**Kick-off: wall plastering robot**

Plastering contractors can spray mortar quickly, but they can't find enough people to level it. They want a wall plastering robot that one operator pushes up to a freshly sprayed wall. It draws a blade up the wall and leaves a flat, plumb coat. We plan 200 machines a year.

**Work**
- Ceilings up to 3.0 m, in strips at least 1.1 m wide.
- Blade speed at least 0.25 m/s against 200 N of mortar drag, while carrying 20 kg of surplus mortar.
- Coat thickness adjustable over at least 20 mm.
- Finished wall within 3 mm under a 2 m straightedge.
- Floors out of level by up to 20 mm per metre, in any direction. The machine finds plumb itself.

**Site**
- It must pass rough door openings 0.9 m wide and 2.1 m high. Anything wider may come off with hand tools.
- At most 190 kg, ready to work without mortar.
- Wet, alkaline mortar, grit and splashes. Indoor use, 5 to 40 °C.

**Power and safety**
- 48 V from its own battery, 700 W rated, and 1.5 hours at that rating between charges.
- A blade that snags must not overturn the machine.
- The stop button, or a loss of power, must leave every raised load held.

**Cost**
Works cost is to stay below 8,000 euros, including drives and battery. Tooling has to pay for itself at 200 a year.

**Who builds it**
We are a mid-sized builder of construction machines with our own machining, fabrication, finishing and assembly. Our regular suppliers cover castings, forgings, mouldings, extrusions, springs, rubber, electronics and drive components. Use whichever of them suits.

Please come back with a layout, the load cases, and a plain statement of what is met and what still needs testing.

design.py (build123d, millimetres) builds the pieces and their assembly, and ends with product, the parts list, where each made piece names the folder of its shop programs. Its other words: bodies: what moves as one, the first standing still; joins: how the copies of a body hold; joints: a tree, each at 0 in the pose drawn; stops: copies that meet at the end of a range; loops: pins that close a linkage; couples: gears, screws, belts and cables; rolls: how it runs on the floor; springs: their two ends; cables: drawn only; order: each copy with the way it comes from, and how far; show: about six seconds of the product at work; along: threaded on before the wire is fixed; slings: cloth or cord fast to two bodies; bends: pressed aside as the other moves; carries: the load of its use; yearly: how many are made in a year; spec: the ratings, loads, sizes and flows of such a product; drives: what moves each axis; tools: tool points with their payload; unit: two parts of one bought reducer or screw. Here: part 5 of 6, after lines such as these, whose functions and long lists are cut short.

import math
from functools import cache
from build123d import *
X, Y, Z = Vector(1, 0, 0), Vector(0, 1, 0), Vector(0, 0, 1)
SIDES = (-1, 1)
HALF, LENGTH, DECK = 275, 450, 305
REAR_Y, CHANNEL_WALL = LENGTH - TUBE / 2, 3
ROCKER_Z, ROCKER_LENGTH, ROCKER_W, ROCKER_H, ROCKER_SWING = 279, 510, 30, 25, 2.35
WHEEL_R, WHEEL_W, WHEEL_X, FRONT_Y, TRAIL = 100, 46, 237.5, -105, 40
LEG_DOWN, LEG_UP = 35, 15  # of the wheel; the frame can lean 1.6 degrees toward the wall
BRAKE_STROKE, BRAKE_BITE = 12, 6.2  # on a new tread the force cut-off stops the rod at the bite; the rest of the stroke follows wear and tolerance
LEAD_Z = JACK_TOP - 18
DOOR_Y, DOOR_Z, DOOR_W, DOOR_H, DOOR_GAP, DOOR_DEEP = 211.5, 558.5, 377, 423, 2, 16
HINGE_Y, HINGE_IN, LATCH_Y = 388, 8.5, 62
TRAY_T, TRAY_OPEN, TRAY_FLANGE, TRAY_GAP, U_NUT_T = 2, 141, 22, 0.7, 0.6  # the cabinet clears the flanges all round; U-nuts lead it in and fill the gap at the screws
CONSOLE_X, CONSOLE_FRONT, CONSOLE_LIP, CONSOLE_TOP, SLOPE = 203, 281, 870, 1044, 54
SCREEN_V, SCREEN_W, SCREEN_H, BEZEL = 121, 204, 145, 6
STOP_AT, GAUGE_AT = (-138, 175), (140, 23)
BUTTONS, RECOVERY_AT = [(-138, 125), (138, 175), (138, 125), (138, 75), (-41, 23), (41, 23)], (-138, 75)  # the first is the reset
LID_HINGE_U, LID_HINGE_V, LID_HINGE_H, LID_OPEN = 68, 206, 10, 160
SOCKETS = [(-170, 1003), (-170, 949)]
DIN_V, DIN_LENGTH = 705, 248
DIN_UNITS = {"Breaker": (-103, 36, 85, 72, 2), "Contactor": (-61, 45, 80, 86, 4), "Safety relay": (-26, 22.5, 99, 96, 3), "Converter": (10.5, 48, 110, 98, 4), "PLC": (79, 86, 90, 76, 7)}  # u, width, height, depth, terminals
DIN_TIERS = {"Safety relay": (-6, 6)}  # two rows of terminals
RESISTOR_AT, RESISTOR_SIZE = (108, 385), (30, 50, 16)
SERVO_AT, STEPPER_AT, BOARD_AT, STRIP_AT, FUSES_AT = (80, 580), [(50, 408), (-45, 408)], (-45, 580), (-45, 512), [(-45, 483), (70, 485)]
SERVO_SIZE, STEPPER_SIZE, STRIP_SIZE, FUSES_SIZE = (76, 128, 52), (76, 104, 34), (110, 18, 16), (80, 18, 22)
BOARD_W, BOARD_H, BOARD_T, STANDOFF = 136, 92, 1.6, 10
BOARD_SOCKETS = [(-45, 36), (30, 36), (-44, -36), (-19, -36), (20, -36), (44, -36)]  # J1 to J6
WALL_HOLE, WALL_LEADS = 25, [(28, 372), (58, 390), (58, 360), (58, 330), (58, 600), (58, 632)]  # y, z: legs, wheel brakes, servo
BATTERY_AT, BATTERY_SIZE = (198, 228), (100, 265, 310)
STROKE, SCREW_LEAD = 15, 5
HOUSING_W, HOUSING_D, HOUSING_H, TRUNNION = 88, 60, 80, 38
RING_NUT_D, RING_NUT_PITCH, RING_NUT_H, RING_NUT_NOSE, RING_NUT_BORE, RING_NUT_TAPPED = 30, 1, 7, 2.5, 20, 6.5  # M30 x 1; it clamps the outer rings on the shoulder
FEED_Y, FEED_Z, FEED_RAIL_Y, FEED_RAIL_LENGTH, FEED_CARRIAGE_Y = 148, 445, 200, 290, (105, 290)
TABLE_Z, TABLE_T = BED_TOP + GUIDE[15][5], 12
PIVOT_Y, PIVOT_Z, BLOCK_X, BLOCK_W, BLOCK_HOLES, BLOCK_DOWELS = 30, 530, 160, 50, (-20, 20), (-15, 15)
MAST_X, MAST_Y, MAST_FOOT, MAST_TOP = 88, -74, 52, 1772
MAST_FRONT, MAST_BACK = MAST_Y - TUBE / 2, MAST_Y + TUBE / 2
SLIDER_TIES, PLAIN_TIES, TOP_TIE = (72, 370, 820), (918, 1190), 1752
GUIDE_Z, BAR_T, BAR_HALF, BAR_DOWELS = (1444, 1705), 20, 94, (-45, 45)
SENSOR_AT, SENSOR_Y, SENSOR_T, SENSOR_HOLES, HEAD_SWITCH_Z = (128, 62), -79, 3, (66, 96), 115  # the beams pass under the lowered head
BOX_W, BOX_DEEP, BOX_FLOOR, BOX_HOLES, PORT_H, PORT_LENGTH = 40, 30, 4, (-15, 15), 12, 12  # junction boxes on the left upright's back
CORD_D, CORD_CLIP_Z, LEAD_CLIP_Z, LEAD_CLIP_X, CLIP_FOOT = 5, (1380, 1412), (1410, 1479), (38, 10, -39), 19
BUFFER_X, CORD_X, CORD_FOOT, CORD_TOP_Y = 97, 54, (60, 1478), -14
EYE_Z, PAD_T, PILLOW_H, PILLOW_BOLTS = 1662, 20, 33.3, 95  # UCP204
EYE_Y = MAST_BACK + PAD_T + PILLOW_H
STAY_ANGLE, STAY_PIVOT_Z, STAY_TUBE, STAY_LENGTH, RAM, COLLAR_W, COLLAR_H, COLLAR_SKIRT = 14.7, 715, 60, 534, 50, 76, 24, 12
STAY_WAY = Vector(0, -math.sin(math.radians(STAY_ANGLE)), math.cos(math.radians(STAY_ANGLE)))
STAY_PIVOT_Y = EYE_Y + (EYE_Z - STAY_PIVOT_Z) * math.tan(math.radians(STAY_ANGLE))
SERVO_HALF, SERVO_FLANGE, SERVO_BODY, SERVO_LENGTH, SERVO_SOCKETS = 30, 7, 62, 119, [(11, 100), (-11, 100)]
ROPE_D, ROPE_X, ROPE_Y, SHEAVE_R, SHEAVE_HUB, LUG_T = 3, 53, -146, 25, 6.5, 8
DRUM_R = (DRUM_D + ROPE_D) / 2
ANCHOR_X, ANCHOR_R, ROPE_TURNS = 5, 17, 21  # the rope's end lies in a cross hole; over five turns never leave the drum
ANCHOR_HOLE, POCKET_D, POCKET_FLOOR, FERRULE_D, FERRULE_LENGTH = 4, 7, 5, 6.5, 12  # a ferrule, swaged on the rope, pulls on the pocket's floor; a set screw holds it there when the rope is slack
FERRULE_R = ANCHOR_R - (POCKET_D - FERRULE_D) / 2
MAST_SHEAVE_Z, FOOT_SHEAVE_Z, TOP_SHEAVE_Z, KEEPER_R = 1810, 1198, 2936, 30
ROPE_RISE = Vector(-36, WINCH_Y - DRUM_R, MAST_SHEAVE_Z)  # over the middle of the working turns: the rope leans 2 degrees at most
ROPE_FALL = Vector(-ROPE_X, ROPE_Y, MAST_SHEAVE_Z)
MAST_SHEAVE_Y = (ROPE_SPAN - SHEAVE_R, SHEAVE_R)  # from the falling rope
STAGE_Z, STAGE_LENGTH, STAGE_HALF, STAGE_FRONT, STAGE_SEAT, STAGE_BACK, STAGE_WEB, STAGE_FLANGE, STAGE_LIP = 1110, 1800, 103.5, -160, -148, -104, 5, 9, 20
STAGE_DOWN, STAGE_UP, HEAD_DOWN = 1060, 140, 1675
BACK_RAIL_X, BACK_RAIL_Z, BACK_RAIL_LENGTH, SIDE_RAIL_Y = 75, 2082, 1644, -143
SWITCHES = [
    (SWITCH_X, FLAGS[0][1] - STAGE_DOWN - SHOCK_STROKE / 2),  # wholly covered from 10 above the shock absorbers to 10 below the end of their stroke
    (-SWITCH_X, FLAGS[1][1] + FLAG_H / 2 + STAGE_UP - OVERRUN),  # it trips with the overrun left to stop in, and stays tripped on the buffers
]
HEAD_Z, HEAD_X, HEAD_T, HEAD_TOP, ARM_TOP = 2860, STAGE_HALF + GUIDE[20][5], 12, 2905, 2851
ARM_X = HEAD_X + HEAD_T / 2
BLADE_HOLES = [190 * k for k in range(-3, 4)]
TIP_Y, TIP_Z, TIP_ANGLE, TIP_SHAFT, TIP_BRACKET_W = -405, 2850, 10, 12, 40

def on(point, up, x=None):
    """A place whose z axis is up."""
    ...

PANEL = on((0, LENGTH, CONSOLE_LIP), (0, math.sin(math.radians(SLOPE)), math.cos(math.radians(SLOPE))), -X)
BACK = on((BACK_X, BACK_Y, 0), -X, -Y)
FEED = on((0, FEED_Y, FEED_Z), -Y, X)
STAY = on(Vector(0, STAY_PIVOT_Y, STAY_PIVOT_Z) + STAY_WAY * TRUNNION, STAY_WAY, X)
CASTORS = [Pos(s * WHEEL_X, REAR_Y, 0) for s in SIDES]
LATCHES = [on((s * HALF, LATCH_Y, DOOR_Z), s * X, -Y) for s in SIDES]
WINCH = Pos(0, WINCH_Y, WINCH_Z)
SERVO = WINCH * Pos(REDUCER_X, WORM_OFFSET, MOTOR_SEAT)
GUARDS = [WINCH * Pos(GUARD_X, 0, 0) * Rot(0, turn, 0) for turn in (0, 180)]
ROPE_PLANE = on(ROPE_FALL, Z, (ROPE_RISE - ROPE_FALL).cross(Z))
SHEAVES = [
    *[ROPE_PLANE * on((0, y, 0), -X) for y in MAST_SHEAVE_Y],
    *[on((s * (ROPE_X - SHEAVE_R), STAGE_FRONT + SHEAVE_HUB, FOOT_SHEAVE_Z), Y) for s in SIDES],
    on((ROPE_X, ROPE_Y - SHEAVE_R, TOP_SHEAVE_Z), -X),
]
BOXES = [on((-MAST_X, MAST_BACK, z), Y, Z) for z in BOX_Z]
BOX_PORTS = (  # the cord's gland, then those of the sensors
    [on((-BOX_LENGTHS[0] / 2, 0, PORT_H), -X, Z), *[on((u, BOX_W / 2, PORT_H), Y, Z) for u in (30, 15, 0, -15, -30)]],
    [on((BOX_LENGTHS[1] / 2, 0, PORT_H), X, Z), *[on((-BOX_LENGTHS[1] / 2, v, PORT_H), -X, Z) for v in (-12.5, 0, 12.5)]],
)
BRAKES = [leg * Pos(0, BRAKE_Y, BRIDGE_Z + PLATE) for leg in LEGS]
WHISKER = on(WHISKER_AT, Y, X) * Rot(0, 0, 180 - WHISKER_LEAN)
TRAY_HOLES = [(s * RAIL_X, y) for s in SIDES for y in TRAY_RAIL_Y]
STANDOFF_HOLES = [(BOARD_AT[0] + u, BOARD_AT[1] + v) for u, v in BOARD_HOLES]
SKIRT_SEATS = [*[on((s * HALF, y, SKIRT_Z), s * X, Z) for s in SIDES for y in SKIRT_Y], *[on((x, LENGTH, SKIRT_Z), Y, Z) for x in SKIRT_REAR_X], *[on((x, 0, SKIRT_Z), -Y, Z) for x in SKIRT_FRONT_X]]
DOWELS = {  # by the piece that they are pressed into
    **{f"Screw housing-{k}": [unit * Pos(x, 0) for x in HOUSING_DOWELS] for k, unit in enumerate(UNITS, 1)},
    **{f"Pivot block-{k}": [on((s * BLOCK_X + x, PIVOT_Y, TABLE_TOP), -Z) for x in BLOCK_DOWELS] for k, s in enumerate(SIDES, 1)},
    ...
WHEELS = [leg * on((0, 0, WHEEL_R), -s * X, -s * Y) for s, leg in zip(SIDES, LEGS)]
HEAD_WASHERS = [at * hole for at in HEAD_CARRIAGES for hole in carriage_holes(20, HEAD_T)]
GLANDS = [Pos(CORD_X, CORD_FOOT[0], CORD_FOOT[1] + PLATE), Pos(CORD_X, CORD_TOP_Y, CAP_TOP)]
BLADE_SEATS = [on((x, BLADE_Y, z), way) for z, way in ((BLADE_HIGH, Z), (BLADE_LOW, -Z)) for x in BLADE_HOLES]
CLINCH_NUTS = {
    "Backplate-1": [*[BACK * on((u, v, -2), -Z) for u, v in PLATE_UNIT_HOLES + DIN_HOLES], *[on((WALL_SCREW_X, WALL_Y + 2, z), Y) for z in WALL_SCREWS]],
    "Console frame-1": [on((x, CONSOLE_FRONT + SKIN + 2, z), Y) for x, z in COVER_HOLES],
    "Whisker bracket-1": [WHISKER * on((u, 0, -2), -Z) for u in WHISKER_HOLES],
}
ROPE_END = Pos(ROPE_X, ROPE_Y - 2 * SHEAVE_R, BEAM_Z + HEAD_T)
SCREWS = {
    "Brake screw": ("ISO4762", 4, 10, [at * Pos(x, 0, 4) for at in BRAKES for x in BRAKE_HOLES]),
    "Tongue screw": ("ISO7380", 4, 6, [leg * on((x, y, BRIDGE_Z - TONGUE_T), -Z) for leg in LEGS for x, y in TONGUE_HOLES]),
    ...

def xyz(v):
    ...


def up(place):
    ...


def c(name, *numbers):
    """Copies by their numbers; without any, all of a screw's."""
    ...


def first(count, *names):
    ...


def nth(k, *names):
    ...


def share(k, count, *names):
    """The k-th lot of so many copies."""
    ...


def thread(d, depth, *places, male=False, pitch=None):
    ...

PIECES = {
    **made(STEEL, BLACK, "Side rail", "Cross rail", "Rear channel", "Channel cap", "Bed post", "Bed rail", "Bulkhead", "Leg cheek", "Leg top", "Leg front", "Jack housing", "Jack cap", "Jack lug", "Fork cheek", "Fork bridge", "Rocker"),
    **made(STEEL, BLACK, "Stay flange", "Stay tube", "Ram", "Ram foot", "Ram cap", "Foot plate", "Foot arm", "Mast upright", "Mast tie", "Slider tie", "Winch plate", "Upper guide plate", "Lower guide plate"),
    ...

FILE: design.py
PIECES["Screw housing"]["threads"] = thread(RING_NUT_D, RING_NUT_TAPPED, Pos(), pitch=RING_NUT_PITCH)
PIECES["Rocker"]["threads"] = thread(16, ROCKER_H, *[on((s * WHEEL_X, 0, -ROCKER_H / 2), -Z) for s in SIDES])

HANDS = ((1, "left", -1), (2, "right", 1))
TRAY_NUTS, MAST_NUTS = c("Rivet nut", *range(7, 13)), c("Rivet nut", *range(13, 21))
CLINCH_HOSTS = [host for host, places in CLINCH_NUTS.items() for _ in places]
DOWEL_HOSTS = [host for host, places in DOWELS.items() for _ in places]


def clinch_nuts(sheet):
    return [f"Clinch nut-{k}" for k, host in enumerate(CLINCH_HOSTS, 1) if host == sheet]


def dowels(*hosts):
    return [f"Dowel-{k}" for k, host in enumerate(DOWEL_HOSTS, 1) if host in hosts]


def screw_rotor(k):
    return [*nth(k, "Ball screw", "Bearing nut", "Coupling", "Stepper shaft"), *share(k, 2, "Screw bearing inner", "Coupling screw")]


BODIES = {
    "frame": ["Side rail-1"],
    **{f"{side} fork": [*share(k, 2, "Fork cheek", "Axle washer", "Axle screw", "Fork guide screw", "Brake screw", "Tongue screw"), *share(k + 2, 2, "Jack lug"), *nth(k, "Fork bridge", "Wheel axle", "Wheel sleeve", "Brake actuator", "Brake tongue", "Leg actuator rod"), *nth(2 * k - 1, "Clevis pin", "Clevis clip")] for k, side, _ in HANDS},
    **{f"{side} wheel": nth(k, "Wheel core", "Wheel tyre") for k, side, _ in HANDS},
    **{f"{side} brake rod": nth(k, "Brake rod") for k, side, _ in HANDS},
    "rocker": ["Rocker-1", *first(2, "Rocker bush", "Castor stem")],
    **{f"{side} castor": nth(k, "Castor fork") for k, side, _ in HANDS},
    **{f"{side} castor wheel": nth(k, "Castor core", "Castor tyre") for k, side, _ in HANDS},
    **{f"{side} door": nth(k, "Door", "Latch body", "Latch nut") for k, side, _ in HANDS},
    **{f"{side} latch": nth(k, "Latch handle", "Latch cam", "Latch screw") for k, side, _ in HANDS},
    "screen lid": ["Screen lid-1", *first(2, "Lid hinge leaf")],
    "table": [*nth(1, "Feed table", "Nut block", "Nut shim", "Ball nut"), *first(4, "Feed carriage", "Ball nut screw"), *first(2, "Pivot block", "Pivot bush", "Stay bracket", "Trunnion bush"), *dowels("Feed table-1", *first(2, "Pivot block")), *c("Table screw"), *c("Nut block screw"), *c("Pivot block screw"), *c("Bracket screw")],
    "feed screw": screw_rotor(1),
    "stay": [*nth(2, "Screw housing", "Ring nut", "Stepper"), *share(2, 4, "Housing screw", "Stepper screw"), *share(2, 2, "Screw bearing outer"), *first(2, "Trunnion screw", "Collar screw"), *nth(1, "Stay flange", "Stay tube", "Stay collar"), *dowels("Screw housing-2")],
    "stay screw": screw_rotor(2),
    "ram": ["Ball nut-2", *share(2, 4, "Ball nut screw"), *nth(1, "Ram guide", "Ram foot", "Ram", "Ram cap", "Eye shaft", "Eye clamp screw"), *first(4, "Guide sleeve"), *first(2, "Shaft collar", "Shaft collar screw", "Pillow block ring", "Pillow grub screw")],
    "mast": [
        *nth(1, "Foot plate", "Winch plate", "Lower guide plate", "Upper guide plate", "Mast cap", "Mast lug", "Cord arm", "Cord gland", "Upper junction box", "Lower junction box", "Sensor bracket", "Switch bracket", "Head switch", "Slack switch", "Inclinometer", "Reducer", "Lift servo", "Lift servo cap", "Drum bearing outer", "Drum block"),
        *first(2, "Foot arm", "Pivot pin", "Pin washer", "Mast upright", "Switch ear", "Pillow pad", "Pillow block", "Shock absorber", "Mast tie", "Wall sensor", "Limit switch", "Guide bar", "Winch guard", "Sheave hub", "Sheave screw", "Rope keeper"),
        *first(3, "Slider shim", "Slider mount", "Slider"), *first(9, "Slider roller"), *first(6, "Mount washer"), *first(4, "Slider tie", "Pillow washer", "Guide carriage", "Sensor rivet nut"), *MAST_NUTS,
        *first(2, "Cable clip", "Coil clip"), *first(3, "Servo cable clip"), *first(4, "Lead clip"), *first(16, "Guide carriage washer"), *dowels("Foot plate-1", *first(2, "Guide bar")),
        *[copy for name in ("Pin screw", "Foot bolt", "Pillow bolt", "Mount screw", "Slider screw", "Sensor bracket screw", "Inclinometer screw", "Box screw", "Slack switch screw", "Reducer screw", "Servo screw", "Drum block screw", "Guard screw", "Guide bar screw", "Guide carriage screw") for copy in c(name)],
    ],
    "drum": [*nth(1, "Reducer wheel", "Drum shaft", "Drum", "Rope ferrule", "Rope clamp screw", "Drum bearing inner"), *first(2, "Drum key", "Drum shaft washer", "Drum shaft screw")],
    "lift rotor": nth(1, "Reducer worm", "Lift servo shaft", "Worm hub screw"),
    **{f"sheave {k}": [f"Sheave-{k}"] for k in range(1, 6)},
    "stage": [
        *nth(1, "Stage channel", "Centre rail", "Sheave yoke", "Stage cap", "Stage lug", "Whisker bracket", "Whisker switch", "Whisker", "Whisker tip", "Bumper", "Bumper screw"), "Cord gland-2",
        *first(2, "Back rail", "Side guide rail", "Stage horn", "Horn block", "Stop block", "Stage buffer", "Stop pad", "Yoke nut", "Switch flag"), *[copy for k in (3, 4, 5) for copy in nth(k, "Sheave hub", "Sheave screw", "Rope keeper")], *clinch_nuts("Whisker bracket-1"),
        *[copy for name in ("Back rail screw", "Side rail screw", "Centre rail screw", "Stop block screw", "Yoke screw", "Flag screw", "Horn screw", "Horn block screw", "Whisker foot screw", "Whisker switch screw") for copy in c(name)],
    ],
    "head": [*nth(1, "Head beam", "Arm tie", "Rope terminal", "Rope terminal nut", "Trough"), *first(2, "Head carriage", "Head cheek", "Blade bush", "Spring washer", "Blade spring", "Spring screw"), *first(8, "Head carriage washer"), *c("Head carriage screw"), *c("Beam screw"), *c("Trough screw")],
    "blade": [*nth(1, "Blade shaft", "Top blade", "Scraper", "Red strip", "Bracket tie"), *first(2, "Blade shaft clip", "Blade rail", "Blade post", "Blade bracket"), *first(len(BLADE_SEATS), "Blade rivet nut"), *c("Blade screw")],
}

def join(how, one, *others):
    return [[one, other, how] for other in others]


CORD_SOCKETS, CORD_PLUGS = nth(1, "Socket", "Lower cord socket"), nth(1, "Plug", "Lower cord plug")
JOINS = [
    *[j for k, _, _ in HANDS for j in (
        *join("weld", f"Side rail-{k}", *first(2, "Cross rail"), "Rear channel-1", f"Leg top-{k}", f"Leg cheek-{3 * k - 2}"),
        *join("weld", f"Channel cap-{k}", "Rear channel-1"),
        *join("weld", f"Rear tie-{k}", "Rear channel-1", "Cross rail-2"),
        *join("weld", f"Cross rail-{k}", *c("Bed post", k, k + 2)),
        *join("weld", f"Bed rail-{k}", *share(k, 2, "Bed post"), "Bulkhead-1"),
        *join("weld", f"Leg cheek-{k + 1}", "Cross rail-1"),
        *join("weld", f"Leg top-{k}", *share(k, 2, "Leg cheek"), f"Jack housing-{k}"),
        *join("weld", f"Leg front-{k}", *share(k, 2, "Leg cheek"), f"Leg top-{k}"),
        *join("weld", f"Jack cap-{k}", f"Jack housing-{k}", *share(k, 2, "Jack lug")),
        *join("weld", f"Fork bridge-{k}", *share(k, 2, "Fork cheek"), *share(k + 2, 2, "Jack lug")),
        *[[nut, f"Side rail-{k}", "crimp"] for nut in share(k, 3, "Rivet nut")],
        *[[nut, f"Mast upright-{k}", "crimp"] for nut in share(k, 2, "Sensor rivet nut")],
        *[[nut, f"Blade rail-{k}", "crimp"] for nut in share(k, len(BLADE_HOLES), "Blade rivet nut")],
        *join("press", f"Socket cap-{k}", CORD_SOCKETS[k - 1]),
        *join("glue", f"Mast upright-{k}", *first(2, "Coil clip" if k == 1 else "Servo cable clip")),
        *join("press", f"Rocker bush-{k}", "Rocker-1"),
        *join("weld", f"Door jamb-{k}", *share(k, 2, "Door sill")),
        *join("glue", f"Door gasket-{k}", f"Door jamb-{k}"),
        *join("press", f"Hinge pin-{2 * k - 1}", f"Door sill-{k + 1}"),
        *join("press", f"Hinge pin-{2 * k}", f"Door sill-{3 * k - 2}"),
        *join("weld", f"Console cheek-{k}", "Console shell-1", "Console frame-1", "Cabinet wrap-1"),
        *join("weld", f"Handle backing-{k}", "Console shell-1"),
        *join("glue", f"Lid hinge leaf-{k}", "Screen lid-1"),
        *join("press", f"Pivot bush-{k}", f"Pivot block-{k}"),
        *join("press", f"Trunnion bush-{k}", f"Stay bracket-{k}"),
        *join("press", f"Screw housing-{k}", *share(k, 2, "Screw bearing outer")),
        *join("weld", f"Foot arm-{k}", "Foot plate-1"),
        *join("weld", f"Mast upright-{k}", *first(4, "Slider tie"), *first(2, "Mast tie"), *nth(1, "Winch plate", "Lower guide plate", "Upper guide plate", "Mast cap"), *nth(k, "Pillow pad", "Switch ear")),
        *join("glue", f"Stop pad-{k}", "Stage cap-1"),
        *join("press", f"Blade bush-{k}", f"Head cheek-{k}"),
        *join("weld", f"Blade rail-{k}", *first(2, "Blade post", "Blade bracket")),
        *join("glue", "Red strip-1", f"Blade rail-{k}"),
    )],
    *join("weld", "Boxing plate-1", "Rear channel-1"),
    *join("weld", "Cabinet wrap-1", *nth(1, "Cabinet rear", "Cabinet front", "Console shell", "Console frame"), *first(4, "Door sill")),
    *join("glue", "Bellows-1", "Cabinet wrap-1"),
    *join("snap", "DIN rail-1", *nth(1, *DIN_UNITS)),
    *join("snap", "Battery gauge-1", "Console shell-1"),
    *join("weld", "Stay tube-1", "Stay flange-1"),
    *join("weld", "Ram-1", "Ram foot-1", "Ram cap-1"),
    *join("weld", "Mast lug-1", "Mast cap-1"),
    *join("weld", "Cord arm-1", "Mast upright-2"),
    *join("glue", "Mast upright-1", *first(2, "Cable clip")),
    *join("glue", "Lower guide plate-1", *first(3, "Lead clip")),
    *join("glue", "Slider tie-1", "Lead clip-4"),
    *join("glue", "Winch plate-1", "Servo cable clip-3"),
    *join("snap", "Splash wall-1", *first(len(WALL_LEADS), "Grommet")),
    *[[dowel, host, "press"] for host in DOWELS for dowel in dowels(host)],
    *[[nut, "Floor tray-1", "crimp"] for nut in TRAY_NUTS],
    *join("clamp", "Floor tray-1", *first(len(SKIRT_SEATS), "Skirt nut")),
    *[[nut, f"Slider tie-{k // 2 + 1}", "crimp"] for k, nut in enumerate(MAST_NUTS)],
    *[[nut, sheet, "press"] for sheet in CLINCH_NUTS for nut in clinch_nuts(sheet)],  # clinched: the sheet flows into their knurled shanks
    *[[nut, "Backplate-1", "press"] for nut in first(len(STANDOFF_HOLES), "Standoff nut")],
    *join("weld", "Stage lug-1", "Stage cap-1"),
    *join("weld", "Bracket tie-1", *first(2, "Blade bracket")),
    *[[f"Sheave screw-{k}", host, "glue"] for k, host in enumerate(("Mast lug-1", "Mast lug-1", "Sheave yoke-1", "Sheave yoke-1", "Stage lug-1"), 1)],  # thread locker
    *join("glue", "Touch panel glass-1", "Touch panel-1"),
    *join("glue", "Battery gauge window-1", "Battery gauge-1"),
]


def joint(name, kind, parent, child, at, axis, span=None, **more):
    return {"name": name, "type": kind, "on": parent, "moves": child, "at": xyz(at), "axis": xyz(axis), **({"range": list(span)} if span else {}), **more}


def stop(name, at, *between):
    return {"joint": name, "at": at, "between": list(between)}


MAST_PITCH, DOOR_OPEN = 3, 109
JOINTS = [
    *[j for k, side, s in HANDS for j in (
        joint(f"{side} leg", "slide", "frame", f"{side} fork", WHEELS[k - 1], Z, (-LEG_DOWN, LEG_UP)),
        joint(f"{side} wheel", "hinge", f"{side} fork", f"{side} wheel", WHEELS[k - 1], X),
        joint(f"{side} brake", "slide", f"{side} fork", f"{side} brake rod", BRAKES[k - 1], -Z, (0, BRAKE_BITE), holds_by=nth(k, "Brake actuator", "Brake rod")),  # to a new tread; on a worn one it goes on, up to BRAKE_STROKE
        joint(f"{side} swivel", "hinge", "rocker", f"{side} castor", CASTORS[k - 1] * Pos(0, 0, 239), Z),
        joint(f"{side} castor wheel", "hinge", f"{side} castor", f"{side} castor wheel", CASTORS[k - 1] * Pos(0, -TRAIL, WHEEL_R), X),
        joint(f"{side} door", "hinge", "frame", f"{side} door", (s * (HALF - HINGE_IN), HINGE_Y, DOOR_Z), s * Z, (0, DOOR_OPEN), after={f"{side} latch": 90}, holds_by="hand"),
        joint(f"{side} latch", "hinge", f"{side} door", f"{side} latch", LATCHES[k - 1], s * X, holds_by=[f"Latch cam-{k}", f"Door jamb-{k}"]),  # turns 90 between stops inside the latch
    )],
    joint("rocker", "hinge", "frame", "rocker", (0, REAR_Y, ROCKER_Z), Y, (-ROCKER_SWING, ROCKER_SWING), holds_by="load"),  # the frame rolls over it, and both castors stay on the floor
    joint("screen lid", "hinge", "frame", "screen lid", PANEL * Pos(0, LID_HINGE_V, LID_HINGE_H), X, (0, LID_OPEN), holds_by="hand"),
    joint("feed", "slide", "frame", "table", (0, FEED_RAIL_Y, TABLE_Z), -Y, (-STROKE, STROKE)),
    joint("feed screw", "hinge", "frame", "feed screw", FEED, -Y),
    joint("pitch", "hinge", "table", "mast", (0, PIVOT_Y, PIVOT_Z), X, (-MAST_PITCH, MAST_PITCH)),
    joint("stay swing", "hinge", "table", "stay", (0, STAY_PIVOT_Y, STAY_PIVOT_Z), X),
    joint("stay", "slide", "stay", "ram", STAY * Pos(0, 0, STAY_LENGTH), STAY_WAY, (-STROKE, STROKE)),
    joint("stay screw", "hinge", "stay", "stay screw", STAY, STAY_WAY),
    joint("stage", "slide", "mast", "stage", (0, STAGE_SEAT, GUIDE_Z[0]), Z, (-STAGE_DOWN, STAGE_UP), holds_by=nth(1, "Lift servo", "Lift servo shaft")),  # it lies on the head, whose rope the servo's brake holds; it sinks 8 more on the shock absorbers
    joint("head", "slide", "stage", "head", (0, SIDE_RAIL_Y, HEAD_Z), Z, (-HEAD_DOWN, 0)),
    joint("drum", "hinge", "mast", "drum", WINCH, X),
    joint("lift rotor", "hinge", "mast", "lift rotor", SERVO, Z),
    *[joint(f"sheave {k + 1}", "hinge", "mast" if k < 2 else "stage", f"sheave {k + 1}", at, up(at)) for k, at in enumerate(SHEAVES)],
    joint("blade tip", "hinge", "head", "blade", (0, TIP_Y, TIP_Z), -X, (0, TIP_ANGLE), holds_by="load"),
]
STOPS = [
    *[stop(f"{side} leg", at, f"Wheel axle-{k}", f"Leg cheek-{2 * k}") for k, side, _ in HANDS for at in (-LEG_DOWN, LEG_UP)],
    *[stop(f"{side} brake", at, f"Brake rod-{k}", f"{name}-{k}") for k, side, _ in HANDS for at, name in ((0, "Brake actuator"), (BRAKE_BITE, "Wheel tyre"))],  # the tongue lies between rod and tread
    *[stop("rocker", s * ROCKER_SWING, "Rocker-1", "Rear channel-1") for s in SIDES],
    stop("feed", -STROKE, "Ball nut screw-1", "Bulkhead-1"), stop("feed", STROKE, "Ball nut-1", "Ball screw-1"),
    stop("stage", -STAGE_DOWN, "Stage horn-1", "Shock absorber-1"), stop("stage", STAGE_UP, "Stage buffer-1", "Guide bar-1"),
    stop("head", -HEAD_DOWN, "Head beam-1", "Bumper-1"), stop("head", 0, "Head cheek-1", "Stop pad-1"),
    stop("blade tip", 0, "Blade bracket-1", "Spring screw-1"), stop("blade tip", TIP_ANGLE, "Blade bracket-1", "Head cheek-1"),
]

# Order of assembly


def put(copies, way=None, travel=40, **more):
    copies = [copies] if isinstance(copies, str) else list(copies)
    return {"put": copies, **({"from": xyz(way), "travel": travel} if way is not None else {}), **more}


def put_along(name, places, travel, start=1):
    """Each copy comes along the z axis of its place; one step for each direction."""
    ways = {}
    for k, at in enumerate(places, start):
        ways.setdefault(tuple(xyz(up(at))), []).append(f"{name}-{k}")
    return [put(copies, way, travel) for way, copies in ways.items()]


def drive(name, lot=1, lots=1, travel=0):
    _, _, length, seats = SCREWS[name]
    count = len(seats) // lots
    return put_along(name, seats[(lot - 1) * count:lot * count], travel or length + 2, (lot - 1) * count + 1)


def outward(name, travel, numbers=(1, 2), sign=1):
    return [put(f"{name}-{k}", sign * s * X, travel) for k, s in zip(numbers, SIDES)]


def group(name, *steps):
    return {"group": name, "steps": list(steps)}


def clinched(sheet, *more):
    """A sheet gets its nuts before it is fitted."""
    return group(f"{sheet} with nuts", put(sheet), *put_along("Clinch nut", CLINCH_NUTS[sheet], 5, CLINCH_HOSTS.index(sheet) + 1), *more)


def dowelled(host):
    return put_along("Dowel", DOWELS[host], 10, DOWEL_HOSTS.index(host) + 1)


def leg_steps(k, side, s):
    wheel = WHEELS[k - 1]
    return [
        group(f"{side} fork", put(f"Fork bridge-{k}"), put(share(k, 2, "Fork cheek"), -Z), put(share(k + 2, 2, "Jack lug"), Z), put(f"Brake tongue-{k}", -Z, 150), *drive("Tongue screw", k, 2),
              put(nth(k, "Brake actuator", "Brake rod"), Z), *drive("Brake screw", k, 2), put(nth(k, "Wheel sleeve", "Wheel core", "Wheel tyre"), -Z, 140),
              put(nth(k, "Leg actuator", "Leg actuator rod"), Z), put(f"Clevis pin-{2 * k - 1}", X), put(f"Clevis clip-{2 * k - 1}", -Y, 12)),
        put(f"@{side} fork", -Z, 410), put(f"Wheel axle-{k}", -up(wheel), 80), *outward("Axle washer", 10, (2 * k - 1, 2 * k)), *drive("Axle screw", k, 2),
        *outward("Fork guide screw", 15, (2 * k, 2 * k - 1)), put(f"Clevis pin-{2 * k}", X), put(f"Clevis clip-{2 * k}", -Y, 12),
    ]


def door_steps(k, side, s):
    return [
        put(f"Door gasket-{k}", s * X),
        group(f"{side} door", put(f"Door-{k}"), put(nth(k, "Latch body", "Latch handle"), s * X), put(f"Latch nut-{k}", -s * X, 30)),
        put(f"Hinge washer-{k}", Z, 10), put(f"@{side} door", s * X), put(f"Hinge pin-{2 * k - 1}", -Z, 14), put(f"Hinge pin-{2 * k}", path=[[0, 0, 14], [-s * 60, 0, 0], [0, 0, -500]]), put(f"Latch cam-{k}", -s * X, 10), *drive("Latch screw", k, 2),
    ]


def housing_steps(k, way):
    return [put(f"Screw housing-{k}"), *[put(nth(n, "Screw bearing inner", "Screw bearing outer"), way, 30) for n in (2 * k, 2 * k - 1)], put(f"Ring nut-{k}", way, 10), *dowelled(f"Screw housing-{k}")]


def motor_steps(k, way):
    return [put(f"Bearing nut-{k}", -way, 60), put(f"Coupling-{k}", -way, 50), put(nth(k, "Stepper", "Stepper shaft"), -way, 25), *drive("Stepper screw", k, 2), *drive("Coupling screw", k, 2, 30)]


def sheave_steps(k):
    return [put(nth(k, "Sheave", "Sheave hub"), Z, 50), *drive("Sheave screw", k, 5), *drive("Rope keeper", k, 5)]


FACE = up(PANEL)
ORDER = [
    put("Side rail-1"), put(first(2, "Cross rail"), X), put("Side rail-2", X), put("Rear channel-1", Y), put("Boxing plate-1", -Z), put(first(2, "Rear tie"), Z, 45), *outward("Channel cap", 10),
    put(first(4, "Bed post"), Z), put(first(2, "Bed rail"), Z), put("Bulkhead-1", Z, 60),
    put(first(2, "Leg top"), -Y), put(c("Leg cheek", 1, 3), -X), put(c("Leg cheek", 2, 4), X), put(first(2, "Leg front"), -Y), put(first(2, "Jack housing"), Z), put(first(2, "Jack cap"), Z), put(first(4, "Jack lug"), Z),
    *[step for hand in HANDS for step in leg_steps(*hand)],
    group("rocker", put("Rocker-1"), put("Rocker bush-1", -Y, 15), put("Rocker bush-2", Y, 15), put("Rocker shim-1", -Y, 10), put("Rocker shim-2", Y, 10), *[put(nth(k, "Castor stem", "Castor fork", "Castor core", "Castor tyre"), -Z, 25) for k in (1, 2)]),
    put("@rocker", -Z), put("Rocker pin-1", Y, 60), put("Rocker washer-1", -Y, 20), put("Rocker nut-1", -Y, 20),
    put(first(len(TRAY_HOLES), "Rivet nut"), Z, 12), put("Floor tray-1", Z, 170), *drive("Tray screw"), put(first(len(SKIRT_SEATS), "Skirt nut"), Z, 20), put(TRAY_NUTS, Z, 12),
    group("feed housing", *housing_steps(1, -Y)), put("@feed housing", Y, 220), *drive("Housing screw", 1, 2),
    group("feed screw", put(nth(1, "Ball screw", "Ball nut")), put("Nut block-1", -Y, 65), *drive("Ball nut screw", 1, 2)), put("@feed screw", -Y, 200), *motor_steps(1, -Y),
    put(first(2, "Feed rail"), Z), *drive("Feed rail screw"), put(c("Feed carriage", 1, 3), -Y, 85), put(c("Feed carriage", 2, 4), Y, 90),
    group("mast foot", put("Foot plate-1"), *outward("Foot arm", 15), *dowelled("Foot plate-1")),
    *[group(f"pivot block {k}", put(f"Pivot block-{k}"), put(f"Pivot bush-{k}", -s * X, 25), *dowelled(f"Pivot block-{k}")) for k, _, s in HANDS],
    *[group(f"stay bracket {k}", put(f"Stay bracket-{k}"), put(f"Trunnion bush-{k}", -s * X, 10)) for k, _, s in HANDS],
    group("table", put("Feed table-1"), *dowelled("Feed table-1"), put("@pivot block 1", Z), put("@pivot block 2", Z), *drive("Pivot block screw"), put("@mast foot", Z, 55), *outward("Pivot pin", 70), *outward("Pin washer", 10, sign=-1), *drive("Pin screw")),
    put("Nut shim-1", Z, 10), put("@table", Z), *drive("Table screw"), *drive("Nut block screw"), put("@stay bracket 1", Z), put("@stay bracket 2", Z), *drive("Bracket screw"),
    group("ram", put("Ram-1"), put("Ram cap-1", STAY_WAY), put("Ram foot-1", -STAY_WAY), put("Ram guide-1", -STAY_WAY), put(first(4, "Guide sleeve"), -STAY_WAY, 12), put(nth(2, "Ball screw", "Ball nut"), -STAY_WAY, 65), *drive("Ball nut screw", 2, 2)),
    group("stay housing", *housing_steps(2, STAY_WAY)),
    group("stay", put("Stay flange-1"), put("Stay tube-1", STAY_WAY), put("@stay housing", -STAY_WAY), *drive("Housing screw", 2, 2), put("@ram", STAY_WAY, 590), *motor_steps(2, STAY_WAY)),
    put("@stay", STAY_WAY, 240), *outward("Trunnion screw", 22),
    clinched("Backplate-1", put(first(len(STANDOFF_HOLES), "Standoff nut"), X, 5)), put("@Backplate-1 with nuts", path=[[-10, 0, 0], [0, 0, 200]]), *drive("Backplate screw"), *drive("Backplate foot screw"),
    put("DIN rail-1", -X), *drive("DIN rail screw"), *[put(f"{name}-1", -X) for name in DIN_UNITS], put(["Servo drive-1", "Brake resistor-1", "Terminal strip-1", "Fuse box-1", "Control fuse box-1", *first(2, "Stepper drive")], -X), *drive("Drive screw"),
    put(first(6, "Board standoff"), -X, 10), put("Relay board-1", -X), *drive("Board screw"), put("Battery-1", Z, 200), put("Battery cover-1", Z, 330), *drive("Battery screw"),
    group("splash wall", put("Splash wall-1"), put(first(len(WALL_LEADS), "Grommet"), X, 12)), put("@splash wall", path=[[-12, 0, 0], [0, 0, 450]]), *drive("Wall screw"),
    group("screen lid", put("Screen lid-1"), *[put(nth(k, "Lid hinge base", "Lid hinge leaf"), FACE) for k in (1, 2)]),
    clinched("Console frame-1"), group("console shell", put("Console shell-1"), put(first(2, "Handle backing"), -FACE, 30)),
    group("cabinet", put("Cabinet wrap-1"), put("Cabinet rear-1", Y), put("Cabinet front-1", -Y), put(c("Door sill", 1, 2), X), put(c("Door sill", 3, 4), -X), *outward("Door jamb", 20, sign=-1),
          put("@Console frame-1 with nuts", Z), put("@console shell", Z, 210), *outward("Console cheek", 20),
          *[step for hand in HANDS for step in door_steps(*hand)],
          put(["Touch panel-1", "Touch panel glass-1"], FACE), put("Screen strap-1", -FACE, 30), *drive("Strap screw"), *drive("Panel screw"), put("Panel nut-1", -FACE, 80), put("@screen lid", FACE), *drive("Lid hinge screw", travel=80),
          put([*first(6, "Button"), "Recovery button-1"], FACE), put(first(7, "Button nut"), -FACE, 36), put(["Stop button-1", "Stop button head-1"], FACE, 50), put("Stop button nut-1", -FACE, 46),
          put(["Battery gauge-1", "Battery gauge window-1"], FACE, 25), put(first(2, "Handle"), FACE), *drive("Handle screw")),
    put("@cabinet", path=[[0, 0, 85], xyz(STAY_WAY * 1350)]), *drive("Cabinet screw"),
    group("console cover", put("Console cover-1"), put(CORD_SOCKETS, -Y, 20), put(first(2, "Socket nut"), Y, 20), put(first(2, "Socket cap"), -Y, 15)), put("@console cover", -Y, 18), *drive("Cover screw"),
    put("Bellows-1", STAY_WAY, 900), put("Stay collar-1", STAY_WAY, 450), *drive("Collar screw"),
    put("Eye shaft-1", X, 135), *outward("Shaft collar", 85), *drive("Shaft collar screw"), *drive("Eye clamp screw"), *[put(nth(k, "Pillow block", "Pillow block ring"), s * X) for k, _, s in HANDS], *[put(f"Pillow grub screw-{k}", path=[[0, 5.2, 0], [s * 15, 0, 0]]) for k, _, s in HANDS],
    group("winch", put(nth(1, "Reducer", "Reducer wheel", "Reducer worm")), put(nth(1, "Lift servo", "Lift servo cap", "Lift servo shaft"), Z), *drive("Servo screw"), *drive("Worm hub screw", travel=30)),
    group("drum", put("Drum shaft-1"), put(first(2, "Drum key"), Z, 10), put("Drum-1", -X, 110), put("Rope ferrule-1", Y, 50), *drive("Rope clamp screw"), put(nth(1, "Drum bearing inner", "Drum bearing outer"), -X, 15), put("Drum block-1", -X, 20), put("Drum shaft washer-1", -X, 10), *drive("Drum shaft screw", 1, 2)),
    group("mast", put("Mast upright-1"), put([*first(4, "Slider tie"), *first(2, "Mast tie")], X), put("Mast upright-2", X), put(["Winch plate-1", "Cord arm-1", *first(2, "Pillow pad")], Y), put([*nth(1, "Lower guide plate", "Upper guide plate"), *first(2, "Switch ear")], -Y), put("Mast cap-1", Z), put("Mast lug-1", Z),
          put("Cord gland-1", Z, 12), put(first(2, "Shock absorber"), Z, 25), *sheave_steps(1), *sheave_steps(2), put(MAST_NUTS[:6], -Y, 12), put(first(3, "Slider shim"), -Y), put(first(3, "Slider mount"), -Y), put(first(6, "Mount washer"), -Y, 10), *drive("Mount screw"),
          *[put([f"Slider-{k}", *share(k, 3, "Slider roller")], -Y) for k in (1, 2, 3)], *drive("Slider screw"),
          put(first(4, "Sensor rivet nut"), Y, 12), put(nth(1, "Sensor bracket", "Switch bracket"), Y), *drive("Sensor bracket screw"), put(first(2, "Wall sensor"), Y, 10), put([*first(2, "Limit switch"), "Head switch-1"], Y, 70), put("Inclinometer-1", Y, 60), *drive("Inclinometer screw"),
          put(MAST_NUTS[6:], Y, 12), put("Slack switch-1", Y), *drive("Slack switch screw"), put(nth(1, "Upper junction box", "Lower junction box"), Y), *drive("Box screw", travel=40),
          put([*first(2, "Cable clip"), *first(4, "Lead clip"), *first(3, "Servo cable clip")], Y, 10), put(first(2, "Coil clip"), -X, 10),
          put("@winch", Y), *[put(share(k, 2, "Reducer screw"), path=[[0, 14, 0], [s * 20, 0, 0], [0, 160, 0]]) for k, _, s in HANDS], put("@drum", -X, 230), *drive("Drum block screw"), put("Drum shaft washer-2", X, 10), *drive("Drum shaft screw", 2, 2)),
    put("@mast", -Y, 300), *drive("Foot bolt"), put(first(4, "Pillow washer"), Y, 10), *drive("Pillow bolt"),
    clinched("Whisker bracket-1"),
    group("stage cap", put("Stage cap-1"), put("Stage lug-1", Z), put(first(2, "Stop pad"), -Z), put("Cord gland-2", Z, 12), *sheave_steps(5), put("@Whisker bracket-1 with nuts", Z), *drive("Whisker foot screw"), put(nth(1, "Whisker switch", "Whisker", "Whisker tip"), Y), *drive("Whisker switch screw")),
    group("yoke", put("Sheave yoke-1"), *sheave_steps(3), *sheave_steps(4)),
    *[group(f"guide bar {k}", put(f"Guide bar-{k}"), *dowelled(f"Guide bar-{k}")) for k in (1, 2)],
    *[group(f"stop block {k}", put(f"Stop block-{k}"), put(f"Stage buffer-{k}", Z, 10)) for k in (1, 2)],
    group("stage", put("Stage channel-1"), put([*first(2, "Back rail"), "Centre rail-1"], Y), *drive("Back rail screw"), *drive("Centre rail screw"), *outward("Side guide rail", 20), *drive("Side rail screw"), put(first(2, "Switch flag"), Y), *drive("Flag screw"),
          *[put(c("Guide carriage", k, k + 2), -Z, z - 1200) for k, z in ((2, GUIDE_Z[1] + 130), (1, GUIDE_Z[0] + 130))], *[put(f"@guide bar {k}", Y) for k in (1, 2)], put(first(16, "Guide carriage washer"), Y, 10), *drive("Guide carriage screw"),
          *[put(f"@stop block {k}", Y, 50) for k in (1, 2)], *drive("Stop block screw"), put("Bumper-1", -Y), put("Bumper screw-1", -Y, 45), put("@yoke", -Y), *drive("Yoke screw"), put(first(2, "Yoke nut"), Y, 12),
          put(first(2, "Head carriage"), Z, 100), put("@stage cap", Z), put(first(2, "Horn block"), Y), *drive("Horn block screw"), put(first(2, "Stage horn"), Z), *drive("Horn screw")),
    put("@stage", -Y, 60), *drive("Guide bar screw"),
    *[group(f"{side} cheek", put(f"Head cheek-{k}"), put(f"Blade bush-{k}", X, 25)) for k, side, s in HANDS], *[put(f"@{side} cheek", s * X) for _, side, s in HANDS], *put_along("Head carriage washer", HEAD_WASHERS, 10), *drive("Head carriage screw"),
    group("beam", put("Head beam-1"), put("Rope terminal-1", Z, 70), put("Rope terminal nut-1", -Z, 20)), put("@beam", -Z, 80), put("Arm tie-1", -Z), *drive("Beam screw"), put("Trough-1", Z, 100), *drive("Trough screw"),
    group("blade", put("Blade rail-1"), put(first(2, "Blade post"), -Y), put(first(2, "Blade bracket"), -Z), put("Bracket tie-1", Y), put("Blade rail-2", -Z), *put_along("Blade rivet nut", BLADE_SEATS, 12), put("Red strip-1", -Y), put("Top blade-1", Z), put("Scraper-1", -Z), *drive("Blade screw")),
    put(first(2, "Spring washer"), -Y, 45), put(first(2, "Blade spring"), -Y, 45), put("@blade", -Y, 60), put("Blade shaft-1", X, 335), put(first(2, "Blade shaft clip"), -Y, 14), put(first(2, "Spring screw"), -Y, 60),
    *put_along("Winch guard", GUARDS, 60), *drive("Guard screw"),
    put(CORD_PLUGS, -Y, 12),
]

# Ways of rope and cables


def run(d, *corners, body="frame"):
    """Straight lengths between corners, joined by bends of 3.5 diameters; a name among them changes the body."""
    points = []
    for corner in corners:
        if isinstance(corner, str):
            body = corner
        else:
            points.append((body, Vector(xyz(corner))))
    ways = [(b - a).normalized() for (_, a), (_, b) in zip(points, points[1:])]
    through = [[*points[0], ways[0]]]
    for (body, p), before, after in zip(points[1:], ways, ways[1:]):
        back = 3.5 * d * math.tan(math.radians(before.get_angle(after) / 2))
        through += [[body, p - before * back, before], [body, p + after * back, after]]
    return [*through, [*points[-1], ways[-1]]]


def helix(place, radius, pitch, turns, bodies, split=0.5):
    """About the z axis of the place; the first body carries it as far as the split."""
    plane, count = Plane(place), round(4 * turns)
    spokes = [plane.x_dir.rotate(Axis((0, 0, 0), plane.z_dir), 90 * k) for k in range(4)]
    lead = plane.z_dir * (pitch / (2 * math.pi))
    return [[bodies[k > split * count], plane.origin + spokes[k % 4] * radius + plane.z_dir * (pitch * k / 4), (spokes[(k + 1) % 4] * radius + lead).normalized()] for k in range(count + 1)]


def coil(start, end, turns, *bodies, split=0.5):
    along = Vector(end) - Vector(start)
    return helix(on(start, along, along.cross(X)), COIL_R, along.length / turns, turns, bodies, split)


def cable(d, through, finish="black rubber"):
    return {"d": d, "finish": finish, "through": [[body, xyz(p), xyz(way)] for body, p, way in through]}


def lead(d, *corners, finish="black rubber"):
    return cable(d, run(d, *corners), finish)


def terminal(name, pole, end, tier=0):
    u, width, height, depth, poles = DIN_UNITS[name]
    row = (height / 2 + 23) / 2 + DIN_TIERS.get(name, (0,))[tier]
    return (BACK * Pos(u + (pole - (poles - 1) / 2) * width / poles, DIN_V + end * row, depth - 23)).position


def front(at, size, u, v):
    """A socket in the face of a drive, the terminal strip or the fuse box."""
    return (BACK * Pos(at[0] + u, at[1] + v, size[2])).position


def board_socket(k):
    return (BACK * Pos(BOARD_AT[0] + BOARD_SOCKETS[k][0], BOARD_AT[1] + BOARD_SOCKETS[k][1], STANDOFF + BOARD_T)).position


def port(box, k):
    """The mouth of a junction box's gland."""
    return (BOXES[box] * BOX_PORTS[box][k] * Pos(0, 0, PORT_LENGTH)).position


def out(p, x):
    return Vector(x, p.Y, p.Z)


def jumper(d, a, b, x, finish="grey plastic"):
    """From one terminal out to the plane x, across, and in to the other."""
    return lead(d, a, out(a, x), out(b, x), b, finish=finish)


def to_console(d, start, end, way, lane, clear=0):
    """From a terminal under the roof and up into the console, where it comes in along the way."""
    x, z, bend = start.X - 5 * d - 5 - clear, LOOM_Z + lane, Vector(xyz(end)) - way * (4.5 * d)
    return lead(d, start, out(start, x), (x, start.Y, z), (x, bend.Y, z), (bend.X, bend.Y, z), bend, end, finish="grey plastic")


def servo_lead(d, u, way, x, beside, socket):
    """Through the splash wall, out by the front opening, up the mast through the clips, and beside the reducer to the plug"""
    y, z = way
    start, plug, low, clips = front(*SERVO_DRIVE, u, z - SERVO_AT[1]), (SERVO * Pos(socket[0], -SERVO_HALF - 10, socket[1])).position, PIVOT_Z + 5, MAST_BACK + 10
    return lead(d, start, out(start, -228), (-228, y, z), (x, y, z), (x, y, low), "mast", (x, -22, low), (x, -22, 600), (x, clips, 680), (x, clips, 850), (x + 18, -38, 915), (x + 18, -38, 950), (beside, -38, 978), (beside, -38, 1090), plug - Y * (4.5 * d), plug)


def to_board(x, way, socket):
    """Through a grommet of the splash wall, and along the plane x to the relay board."""
    end = board_socket(socket)
    return (x, *way), (x, 200, way[1] + 60), (x, end.Y, 470), out(end, x), end


COIL_R, LOOM_Z = 12, 788
BOW_Z = 1070  # the lower cord's bow over its clip takes up feed and pitch
TOP, BOTTOM, RED, BLUE = 1, -1, "red plastic", "blue plastic"
POWER_SOCKET = Vector(BATTERY_AT[0], BATTERY_AT[1] + BATTERY_SIZE[1] / 2 - 46, DECK + TRAY_T + BATTERY_SIZE[2] + 16)
STRIP, SERVO_DRIVE, STEPPER_DRIVES = (STRIP_AT, STRIP_SIZE), (SERVO_AT, SERVO_SIZE), [(at, STEPPER_SIZE) for at in STEPPER_AT]
FUSES, CONTROL_FUSES = [(at, FUSES_SIZE) for at in FUSES_AT]
ROPE_FRONT, FOOT_Y = ROPE_Y - 2 * SHEAVE_R, STAGE_FRONT + SHEAVE_HUB
ROPE = [
    *[["drum", WINCH * Pos(ANCHOR_X, y, -FERRULE_R), -Y] for y in (FERRULE_LENGTH - POCKET_FLOOR + 2, -20)], ["drum", WINCH * Pos(ANCHOR_X, -DRUM_R, 11 - ANCHOR_R), Z],
    *helix(WINCH * on((ANCHOR_X, 0, 0), -X, -Y), DRUM_R, ROPE_D, ROPE_TURNS, ("drum", "drum")),
    ["mast", ROPE_RISE, Z], *[["mast", ROPE_PLANE * Pos(0, y, SHEAVE_R), (ROPE_FALL - ROPE_RISE).normalized()] for y in MAST_SHEAVE_Y], ["mast", ROPE_FALL, -Z],
    ["stage", (-ROPE_X, FOOT_Y, FOOT_SHEAVE_Z), -Z], *[["stage", (s * (ROPE_X - SHEAVE_R), FOOT_Y, FOOT_SHEAVE_Z - SHEAVE_R), X] for s in SIDES], ["stage", (ROPE_X, FOOT_Y, FOOT_SHEAVE_Z), Z],
    ["stage", (ROPE_X, ROPE_Y, TOP_SHEAVE_Z), Z], ["stage", (ROPE_X, ROPE_Y - SHEAVE_R, TOP_SHEAVE_Z + SHEAVE_R), -Y], ["stage", (ROPE_X, ROPE_FRONT, TOP_SHEAVE_Z), -Z],
    ["head", ROPE_END * Pos(0, 0, 48), -Z],
]
PLUG_ENDS = [Vector(x, CONSOLE_FRONT - 68, z) for x, z in SOCKETS]
SENSOR_END, PLATE_LANE, BOX_LANE = SENSOR_Y + 42, MAST_FRONT + PORT_H, MAST_BACK + PORT_H
UPPER_CORD, UPPER_SWITCH_PORT, WHISKER_PORT, SLACK_PORT, LOWER_SWITCH_PORT, TILT_PORT = [port(0, k) for k in range(6)]
LOWER_CORD, HEAD_PORT, LEFT_PORT, RIGHT_PORT = [port(1, k) for k in range(4)]

# Supply rails
#   48 V, 25 A: battery with its own protection, 6 mm2, breaker; from it the contactor and, by 4 mm2 and the fuse box, the gauge (1 A) and the converter (10 A, 1.5 mm2).
#   48 V switched, 25 A: contactor, 6 mm2, terminal strip; from it by 4 mm2 the servo drive and the fuse box, and from that both stepper drives (7.5 A, 1.5 mm2).
#   24 V, 10 A: converter, 1.5 mm2, control fuse box. Its ways: PLC with touch panel and buttons (2 A, 0.25 mm2); the mast's cords and sensors, by the PLC's terminals (1 A, 0.14 mm2);
#     safety relay with its first two contacts (5 A, 0.75 mm2); the safety relay's third contact (2 A, 0.5 mm2).
#   24 V switched, 5 A: safety relay's first contact, contactor's coil; second contact, relay board with its fuse.
#   24 V switched, 2 A: safety relay's third contact, brake supply and STO of the servo drive, brake supply and enable of both stepper drives. The three brakes have no other supply.
# Loads and inputs
#   Lift servo (10 A, 30 A peak) and its brake: servo drive, 2.5 mm2 power cable; beside it the encoder's cable, up the right upright.
#   Brake resistor: servo drive's chopper; at 58 V it takes 150 W, against the 110 W of a full load coming down.
#   Feed and stay steppers (4.2 A), their brakes and absolute encoders: a stepper drive and a hybrid cable each. The drives end their travel 1 short of the stops.
#   Leg actuators (1.5 A) and their Hall sensors: relay board J3, J4. Brake actuators (0.4 A) and their force contacts: relay board J5, J6. The PLC works the board by J2.
#   The brakes' leads, 4 x 0.34 mm2, can't be swapped: the left ends in a JST VH plug (VHR-4N), the right in a Micro-Fit 3.0 plug (43645-0400)
#   It lifts only while both force contacts say that the wheels are gripped, drives the brakes on again if one opens, and frees them only with the stage down.
#   Inclinometer, both limit switches, slack switch and whisker switch: a lead each to the upper junction box; from it to PLC and safety relay by the upper cord and its 12-pin plug,
#     10 x 0.14 mm2 (supply 2, RS-485 2, tilt contact 2, switches 4). Wall sensors and head switch: a lead each to the lower junction box; from it to the PLC by the lower cord and its 5-pin plug, 5 x 0.14 mm2.
#   The winch stops paying out when the rope is slack, when the stage's lower switch doesn't come at its count, and 25 past the head switch.
#   The whisker gives warning of the ceiling: the lift creeps on 100 from there, which brings the top edge up to it.
#   Safety relay: stop button, two channels; the inclinometer's tilt contact (1.5 degrees); reset button, in series with the contactor's mirror contact.
#   It drops the contactor, the board's supply, and the drives' STO, enable and brake supply, and tells the PLC. The motors' three brakes close by their springs; legs and wheel brakes lock themselves.
#   The tilt contact is bridged by the lower limit switch while the stage is down. With the stage up the PLC keeps stay and legs within 0.5 degrees of plumb.
#   After a tilt trip the recovery button is held and the relay reset. Its first contact bridges the tilt contact, and nothing else; on its second the PLC allows only
#     lowering at 30 mm/s, and stay and legs toward plumb. Let go while the mast still leans, it trips the relay again.
# A grey or black cable has all the cores of its load, feed and return; red and blue ones are single cores.
CABLES = [
    cable(ROPE_D, ROPE, "stainless steel"),

    *[lead(5, POWER_SOCKET + X * (6 * s), POWER_SOCKET + (6 * s, 0, 140 - 3 * s), (150, 405 + 3 * s, 772), (-228, 405 + 3 * s, 778), (-228, end.Y, 778), out(end, -228), end, finish=finish) for s, finish, end in ((-1, RED, terminal("Breaker", 0, TOP)), (1, BLUE, terminal("Breaker", 1, TOP)))],
    jumper(5, terminal("Breaker", 0, BOTTOM), terminal("Contactor", 3, BOTTOM), -242, RED),
    jumper(5, terminal("Breaker", 1, BOTTOM), terminal("Contactor", 2, BOTTOM), -232, BLUE),
    jumper(5, terminal("Contactor", 0, BOTTOM), front(*STRIP, -45, 0), -250, RED),
    jumper(5, terminal("Contactor", 1, BOTTOM), front(*STRIP, -35, 0), -250, BLUE),
    jumper(4, front(*STRIP, 45, 0), front(*SERVO_DRIVE, 8, -52), -214, RED),
    jumper(4, front(*STRIP, 35, 0), front(*SERVO_DRIVE, 8, -42), -220, BLUE),
    jumper(4, front(*STRIP, -5, 0), front(*FUSES, 20, 5), -184, RED),
    *[jumper(3, front(*FUSES, u, -5), front(*unit_at, -8, 42), -196, RED) for u, unit_at in zip((30, 10), STEPPER_DRIVES)],
    *[jumper(3, front(*STRIP, u, 0), front(*unit_at, -16, 42), -202, BLUE) for u, unit_at in zip((25, -15), STEPPER_DRIVES)],
    jumper(4, terminal("Breaker", 0, BOTTOM), front(*FUSES, -36, 5), -262, RED),
    jumper(4, terminal("Breaker", 1, BOTTOM), front(*FUSES, -24, 5), -257, BLUE),
    jumper(3, front(*FUSES, -8, 5), terminal("Converter", 0, BOTTOM), -258, RED),
    jumper(3, terminal("Contactor", 2, BOTTOM), terminal("Converter", 1, BOTTOM), -270, BLUE),
    jumper(3, terminal("Converter", 2, BOTTOM), front(*CONTROL_FUSES, -35, 0), -232, RED),
    jumper(3, terminal("Converter", 3, BOTTOM), front(*CONTROL_FUSES, -25, 0), -232, BLUE),
    jumper(4, front(*CONTROL_FUSES, 35, 5), terminal("PLC", 6, BOTTOM), -250),
    jumper(5, front(*CONTROL_FUSES, -12, 5), terminal("Safety relay", 2, BOTTOM), -264),
    jumper(4, front(*CONTROL_FUSES, 5, 5), terminal("Safety relay", 2, BOTTOM, 1), -256),
    jumper(3, front(*CONTROL_FUSES, 22, -5), terminal("PLC", 5, BOTTOM), -242),
    jumper(4, terminal("Safety relay", 1, BOTTOM, 1), front(*SERVO_DRIVE, 8, 10), -248),
    jumper(4, terminal("Safety relay", 0, BOTTOM, 1), front(*STEPPER_DRIVES[0], 34, 20), -252),
    jumper(4, front(*SERVO_DRIVE, 32, -58), front(RESISTOR_AT, RESISTOR_SIZE, 12, 18), -212),
    jumper(5, terminal("Safety relay", 0, TOP), terminal("Contactor", 0, TOP), -238),
    jumper(4, terminal("Safety relay", 0, BOTTOM), board_socket(0), -238),
    jumper(3, terminal("Safety relay", 1, BOTTOM), terminal("PLC", 2, BOTTOM), -244),
    jumper(5, terminal("PLC", 0, BOTTOM), board_socket(1), -252),
    jumper(4, terminal("PLC", 4, BOTTOM), front(*SERVO_DRIVE, 8, 52), -216),
    jumper(4, front(*SERVO_DRIVE, 22, -52), front(*STEPPER_DRIVES[0], 20, 42), -212),
    jumper(5, front(*STEPPER_DRIVES[0], 10, 20), front(*STEPPER_DRIVES[1], 26, 20), -196),
    lead(7, FEED * Pos(0, 0, -HOUSING_H - 165), (0, 425, FEED_Z), (-208, 425, 385), out(front(*STEPPER_DRIVES[0], 20, -30), -208), front(*STEPPER_DRIVES[0], 20, -30)),
    lead(7, "stay", STAY * Pos(0, 26, -HOUSING_H - 156), STAY * Pos(0, 85, -HOUSING_H - 156), "frame", (-90, 425, 590), (-218, 400, 470), out(front(*STEPPER_DRIVES[1], 20, -5), -218), front(*STEPPER_DRIVES[1], 20, -5)),
    servo_lead(8, 22, WALL_LEADS[4], MAST_X - 3.2, 118.5, SERVO_SOCKETS[1]),
    servo_lead(6, 22, WALL_LEADS[5], MAST_X + 4, 127, SERVO_SOCKETS[0]),
    *[lead(5, (s * WHEEL_X, FRONT_Y + 51.5, LEAD_Z), (s * WHEEL_X, -14, LEAD_Z), (s * 215, -14, 372), (s * 170, -14, 372), (s * 170, *WALL_LEADS[k - 1]), *to_board(-218 - 8 * k, WALL_LEADS[k - 1], k + 1)) for k, _, s in HANDS],
    *[lead(4, f"{side} fork", BRAKES[k - 1] * Pos(0, 11, 34), BRAKES[k - 1] * Pos(0, 45, 34), "frame", (s * 225, 15, 235), (s * 100, 58, 250), (s * 100, *WALL_LEADS[4 - k]), *to_board(-234 - 7 * k, WALL_LEADS[4 - k], k + 3)) for k, side, s in HANDS],
    *[to_console(3, terminal("PLC", 2 + k % 3, TOP), PANEL * Pos(u, v, -36), FACE, 3 * k) for k, (u, v) in enumerate([RECOVERY_AT, *BUTTONS[1:]], 1)],
    to_console(3, terminal("Safety relay", 2, TOP, 1), PANEL * Pos(RECOVERY_AT[0] + 4, RECOVERY_AT[1], -36), FACE, 9, clear=10),
    to_console(3, terminal("Safety relay", 2, TOP), PANEL * Pos(*BUTTONS[0], -36), FACE, 0, clear=6),
    to_console(4, terminal("Safety relay", 1, TOP), PANEL * Pos(STOP_AT[0] + 10.5, STOP_AT[1], -38), X, 24, clear=2),
    to_console(3, terminal("Safety relay", 1, TOP, 1), (SOCKETS[0][0] + 5, CONSOLE_FRONT + 16, SOCKETS[0][1]), -Y, 15, clear=14),
    to_console(3, front(*FUSES, -30, -5), PANEL * Pos(*GAUGE_AT, -20), FACE, 27, clear=56),
    to_console(5, terminal("PLC", 0, TOP), PANEL * Pos(60, SCREEN_V - 45, -28), FACE, 18),
    *[to_console(4, terminal("PLC", 5 + k, TOP), (x, CONSOLE_FRONT + 16, z), -Y, 6 + 6 * k) for k, (x, z) in enumerate(SOCKETS)],
    cable(CORD_D, [*run(CORD_D, PLUG_ENDS[0], PLUG_ENDS[0] - Y * 24, (-150, 120, 1085)), *coil((-148, 104, 1105), (-110, 2, 1325), 43.25, "frame", "mast"),
                   *run(CORD_D, (-94, -28, 1342), (-MAST_X, BOX_LANE, 1360), UPPER_CORD, body="mast")]),
    *[lead(4, "mast", at, out(at, x), (x, -58, z), (x, PLATE_LANE, z)) for at, (x, z) in zip((LOWER_SWITCH_PORT, UPPER_SWITCH_PORT), SWITCHES)],
    lead(4, "mast", SLACK_PORT, out(SLACK_PORT, 0), (0, PLATE_LANE, 1540), (0, PLATE_LANE, 1670), (0, MAST_BACK + 8, TOP_TIE - 34), (0, MAST_BACK + 8, TOP_TIE - 15)),
    lead(4, "mast", TILT_PORT, TILT_PORT + X * 14, (0, BOX_LANE, GUIDE_Z[0]), (0, MAST_FRONT + 26, GUIDE_Z[0])),
    cable(4, [*run(4, WHISKER_PORT, out(WHISKER_PORT, LEAD_CLIP_X[2]), (LEAD_CLIP_X[2], PLATE_LANE, WHISKER_PORT.Z), *[(x, PLATE_LANE, LEAD_CLIP_Z[0]) for x in (LEAD_CLIP_X[2], CORD_X)],
                   (CORD_X, -42, LEAD_CLIP_Z[0]), (CORD_X, CORD_FOOT[0], GUIDE_Z[0]), GLANDS[0] * Pos(0, 0, 22), body="mast"),
              *coil(GLANDS[0].position + Z * 40, GLANDS[1].position - Z * 28, 70, "mast", "stage", split=0.2),  # with the stage down it closes up to 306 between its glands
              *run(4, GLANDS[1] * Pos(0, 0, -10), GLANDS[1] * Pos(0, 0, 38), (45, -100, 2945), WHISKER * Pos(0, -42, 16), WHISKER * Pos(0, -22, 16), body="stage")]),
    cable(4, [*run(4, PLUG_ENDS[1], PLUG_ENDS[1] - Y * 24, (-130, 82, 967), "mast", (-128, -20, BOW_Z), (-126, -70, BOW_Z), (-126, -70, 1012)), *coil((-126, -70, 1000), (-126, -70, 400), 60, "mast", "mast"),
              *run(4, (-126, -70, 385), (-126, -70, 350), (-122, -44, 305), LOWER_CORD + Z * 25, LOWER_CORD, body="mast")]),
    lead(4, "mast", HEAD_PORT, *[(x, BOX_LANE, HEAD_SWITCH_Z) for x in (HEAD_PORT.X, -ARM_X)], (-ARM_X, SENSOR_Y + 20, HEAD_SWITCH_Z)),
    lead(4, "mast", LEFT_PORT, LEFT_PORT - Z * 18, (LEFT_PORT.X, SENSOR_END + 18, 95), *[(x, SENSOR_END + 18, SENSOR_AT[1]) for x in (LEFT_PORT.X, -SENSOR_AT[0])], (-SENSOR_AT[0], SENSOR_END, SENSOR_AT[1])),
    lead(4, "mast", RIGHT_PORT, *[(x, BOX_LANE, SLIDER_TIES[0]) for x in (RIGHT_PORT.X, 60)], *[(x, SENSOR_END + 18, SENSOR_AT[1]) for x in (100, SENSOR_AT[0])], (SENSOR_AT[0], SENSOR_END, SENSOR_AT[1])),
]

ROPE_TURN = math.degrees(1 / DRUM_R)  # degrees of the drum for a millimetre of rope
product = {
    "name": "Wall plastering robot",
    "yearly": 200,
    "pieces": PIECES,
    "bodies": BODIES,
    "joins": JOINS,
    "joints": JOINTS,
    "stops": STOPS,
    "loops": [{"between": ["ram", "mast"], "at": [0, EYE_Y, EYE_Z], "axis": [1, 0, 0]}],
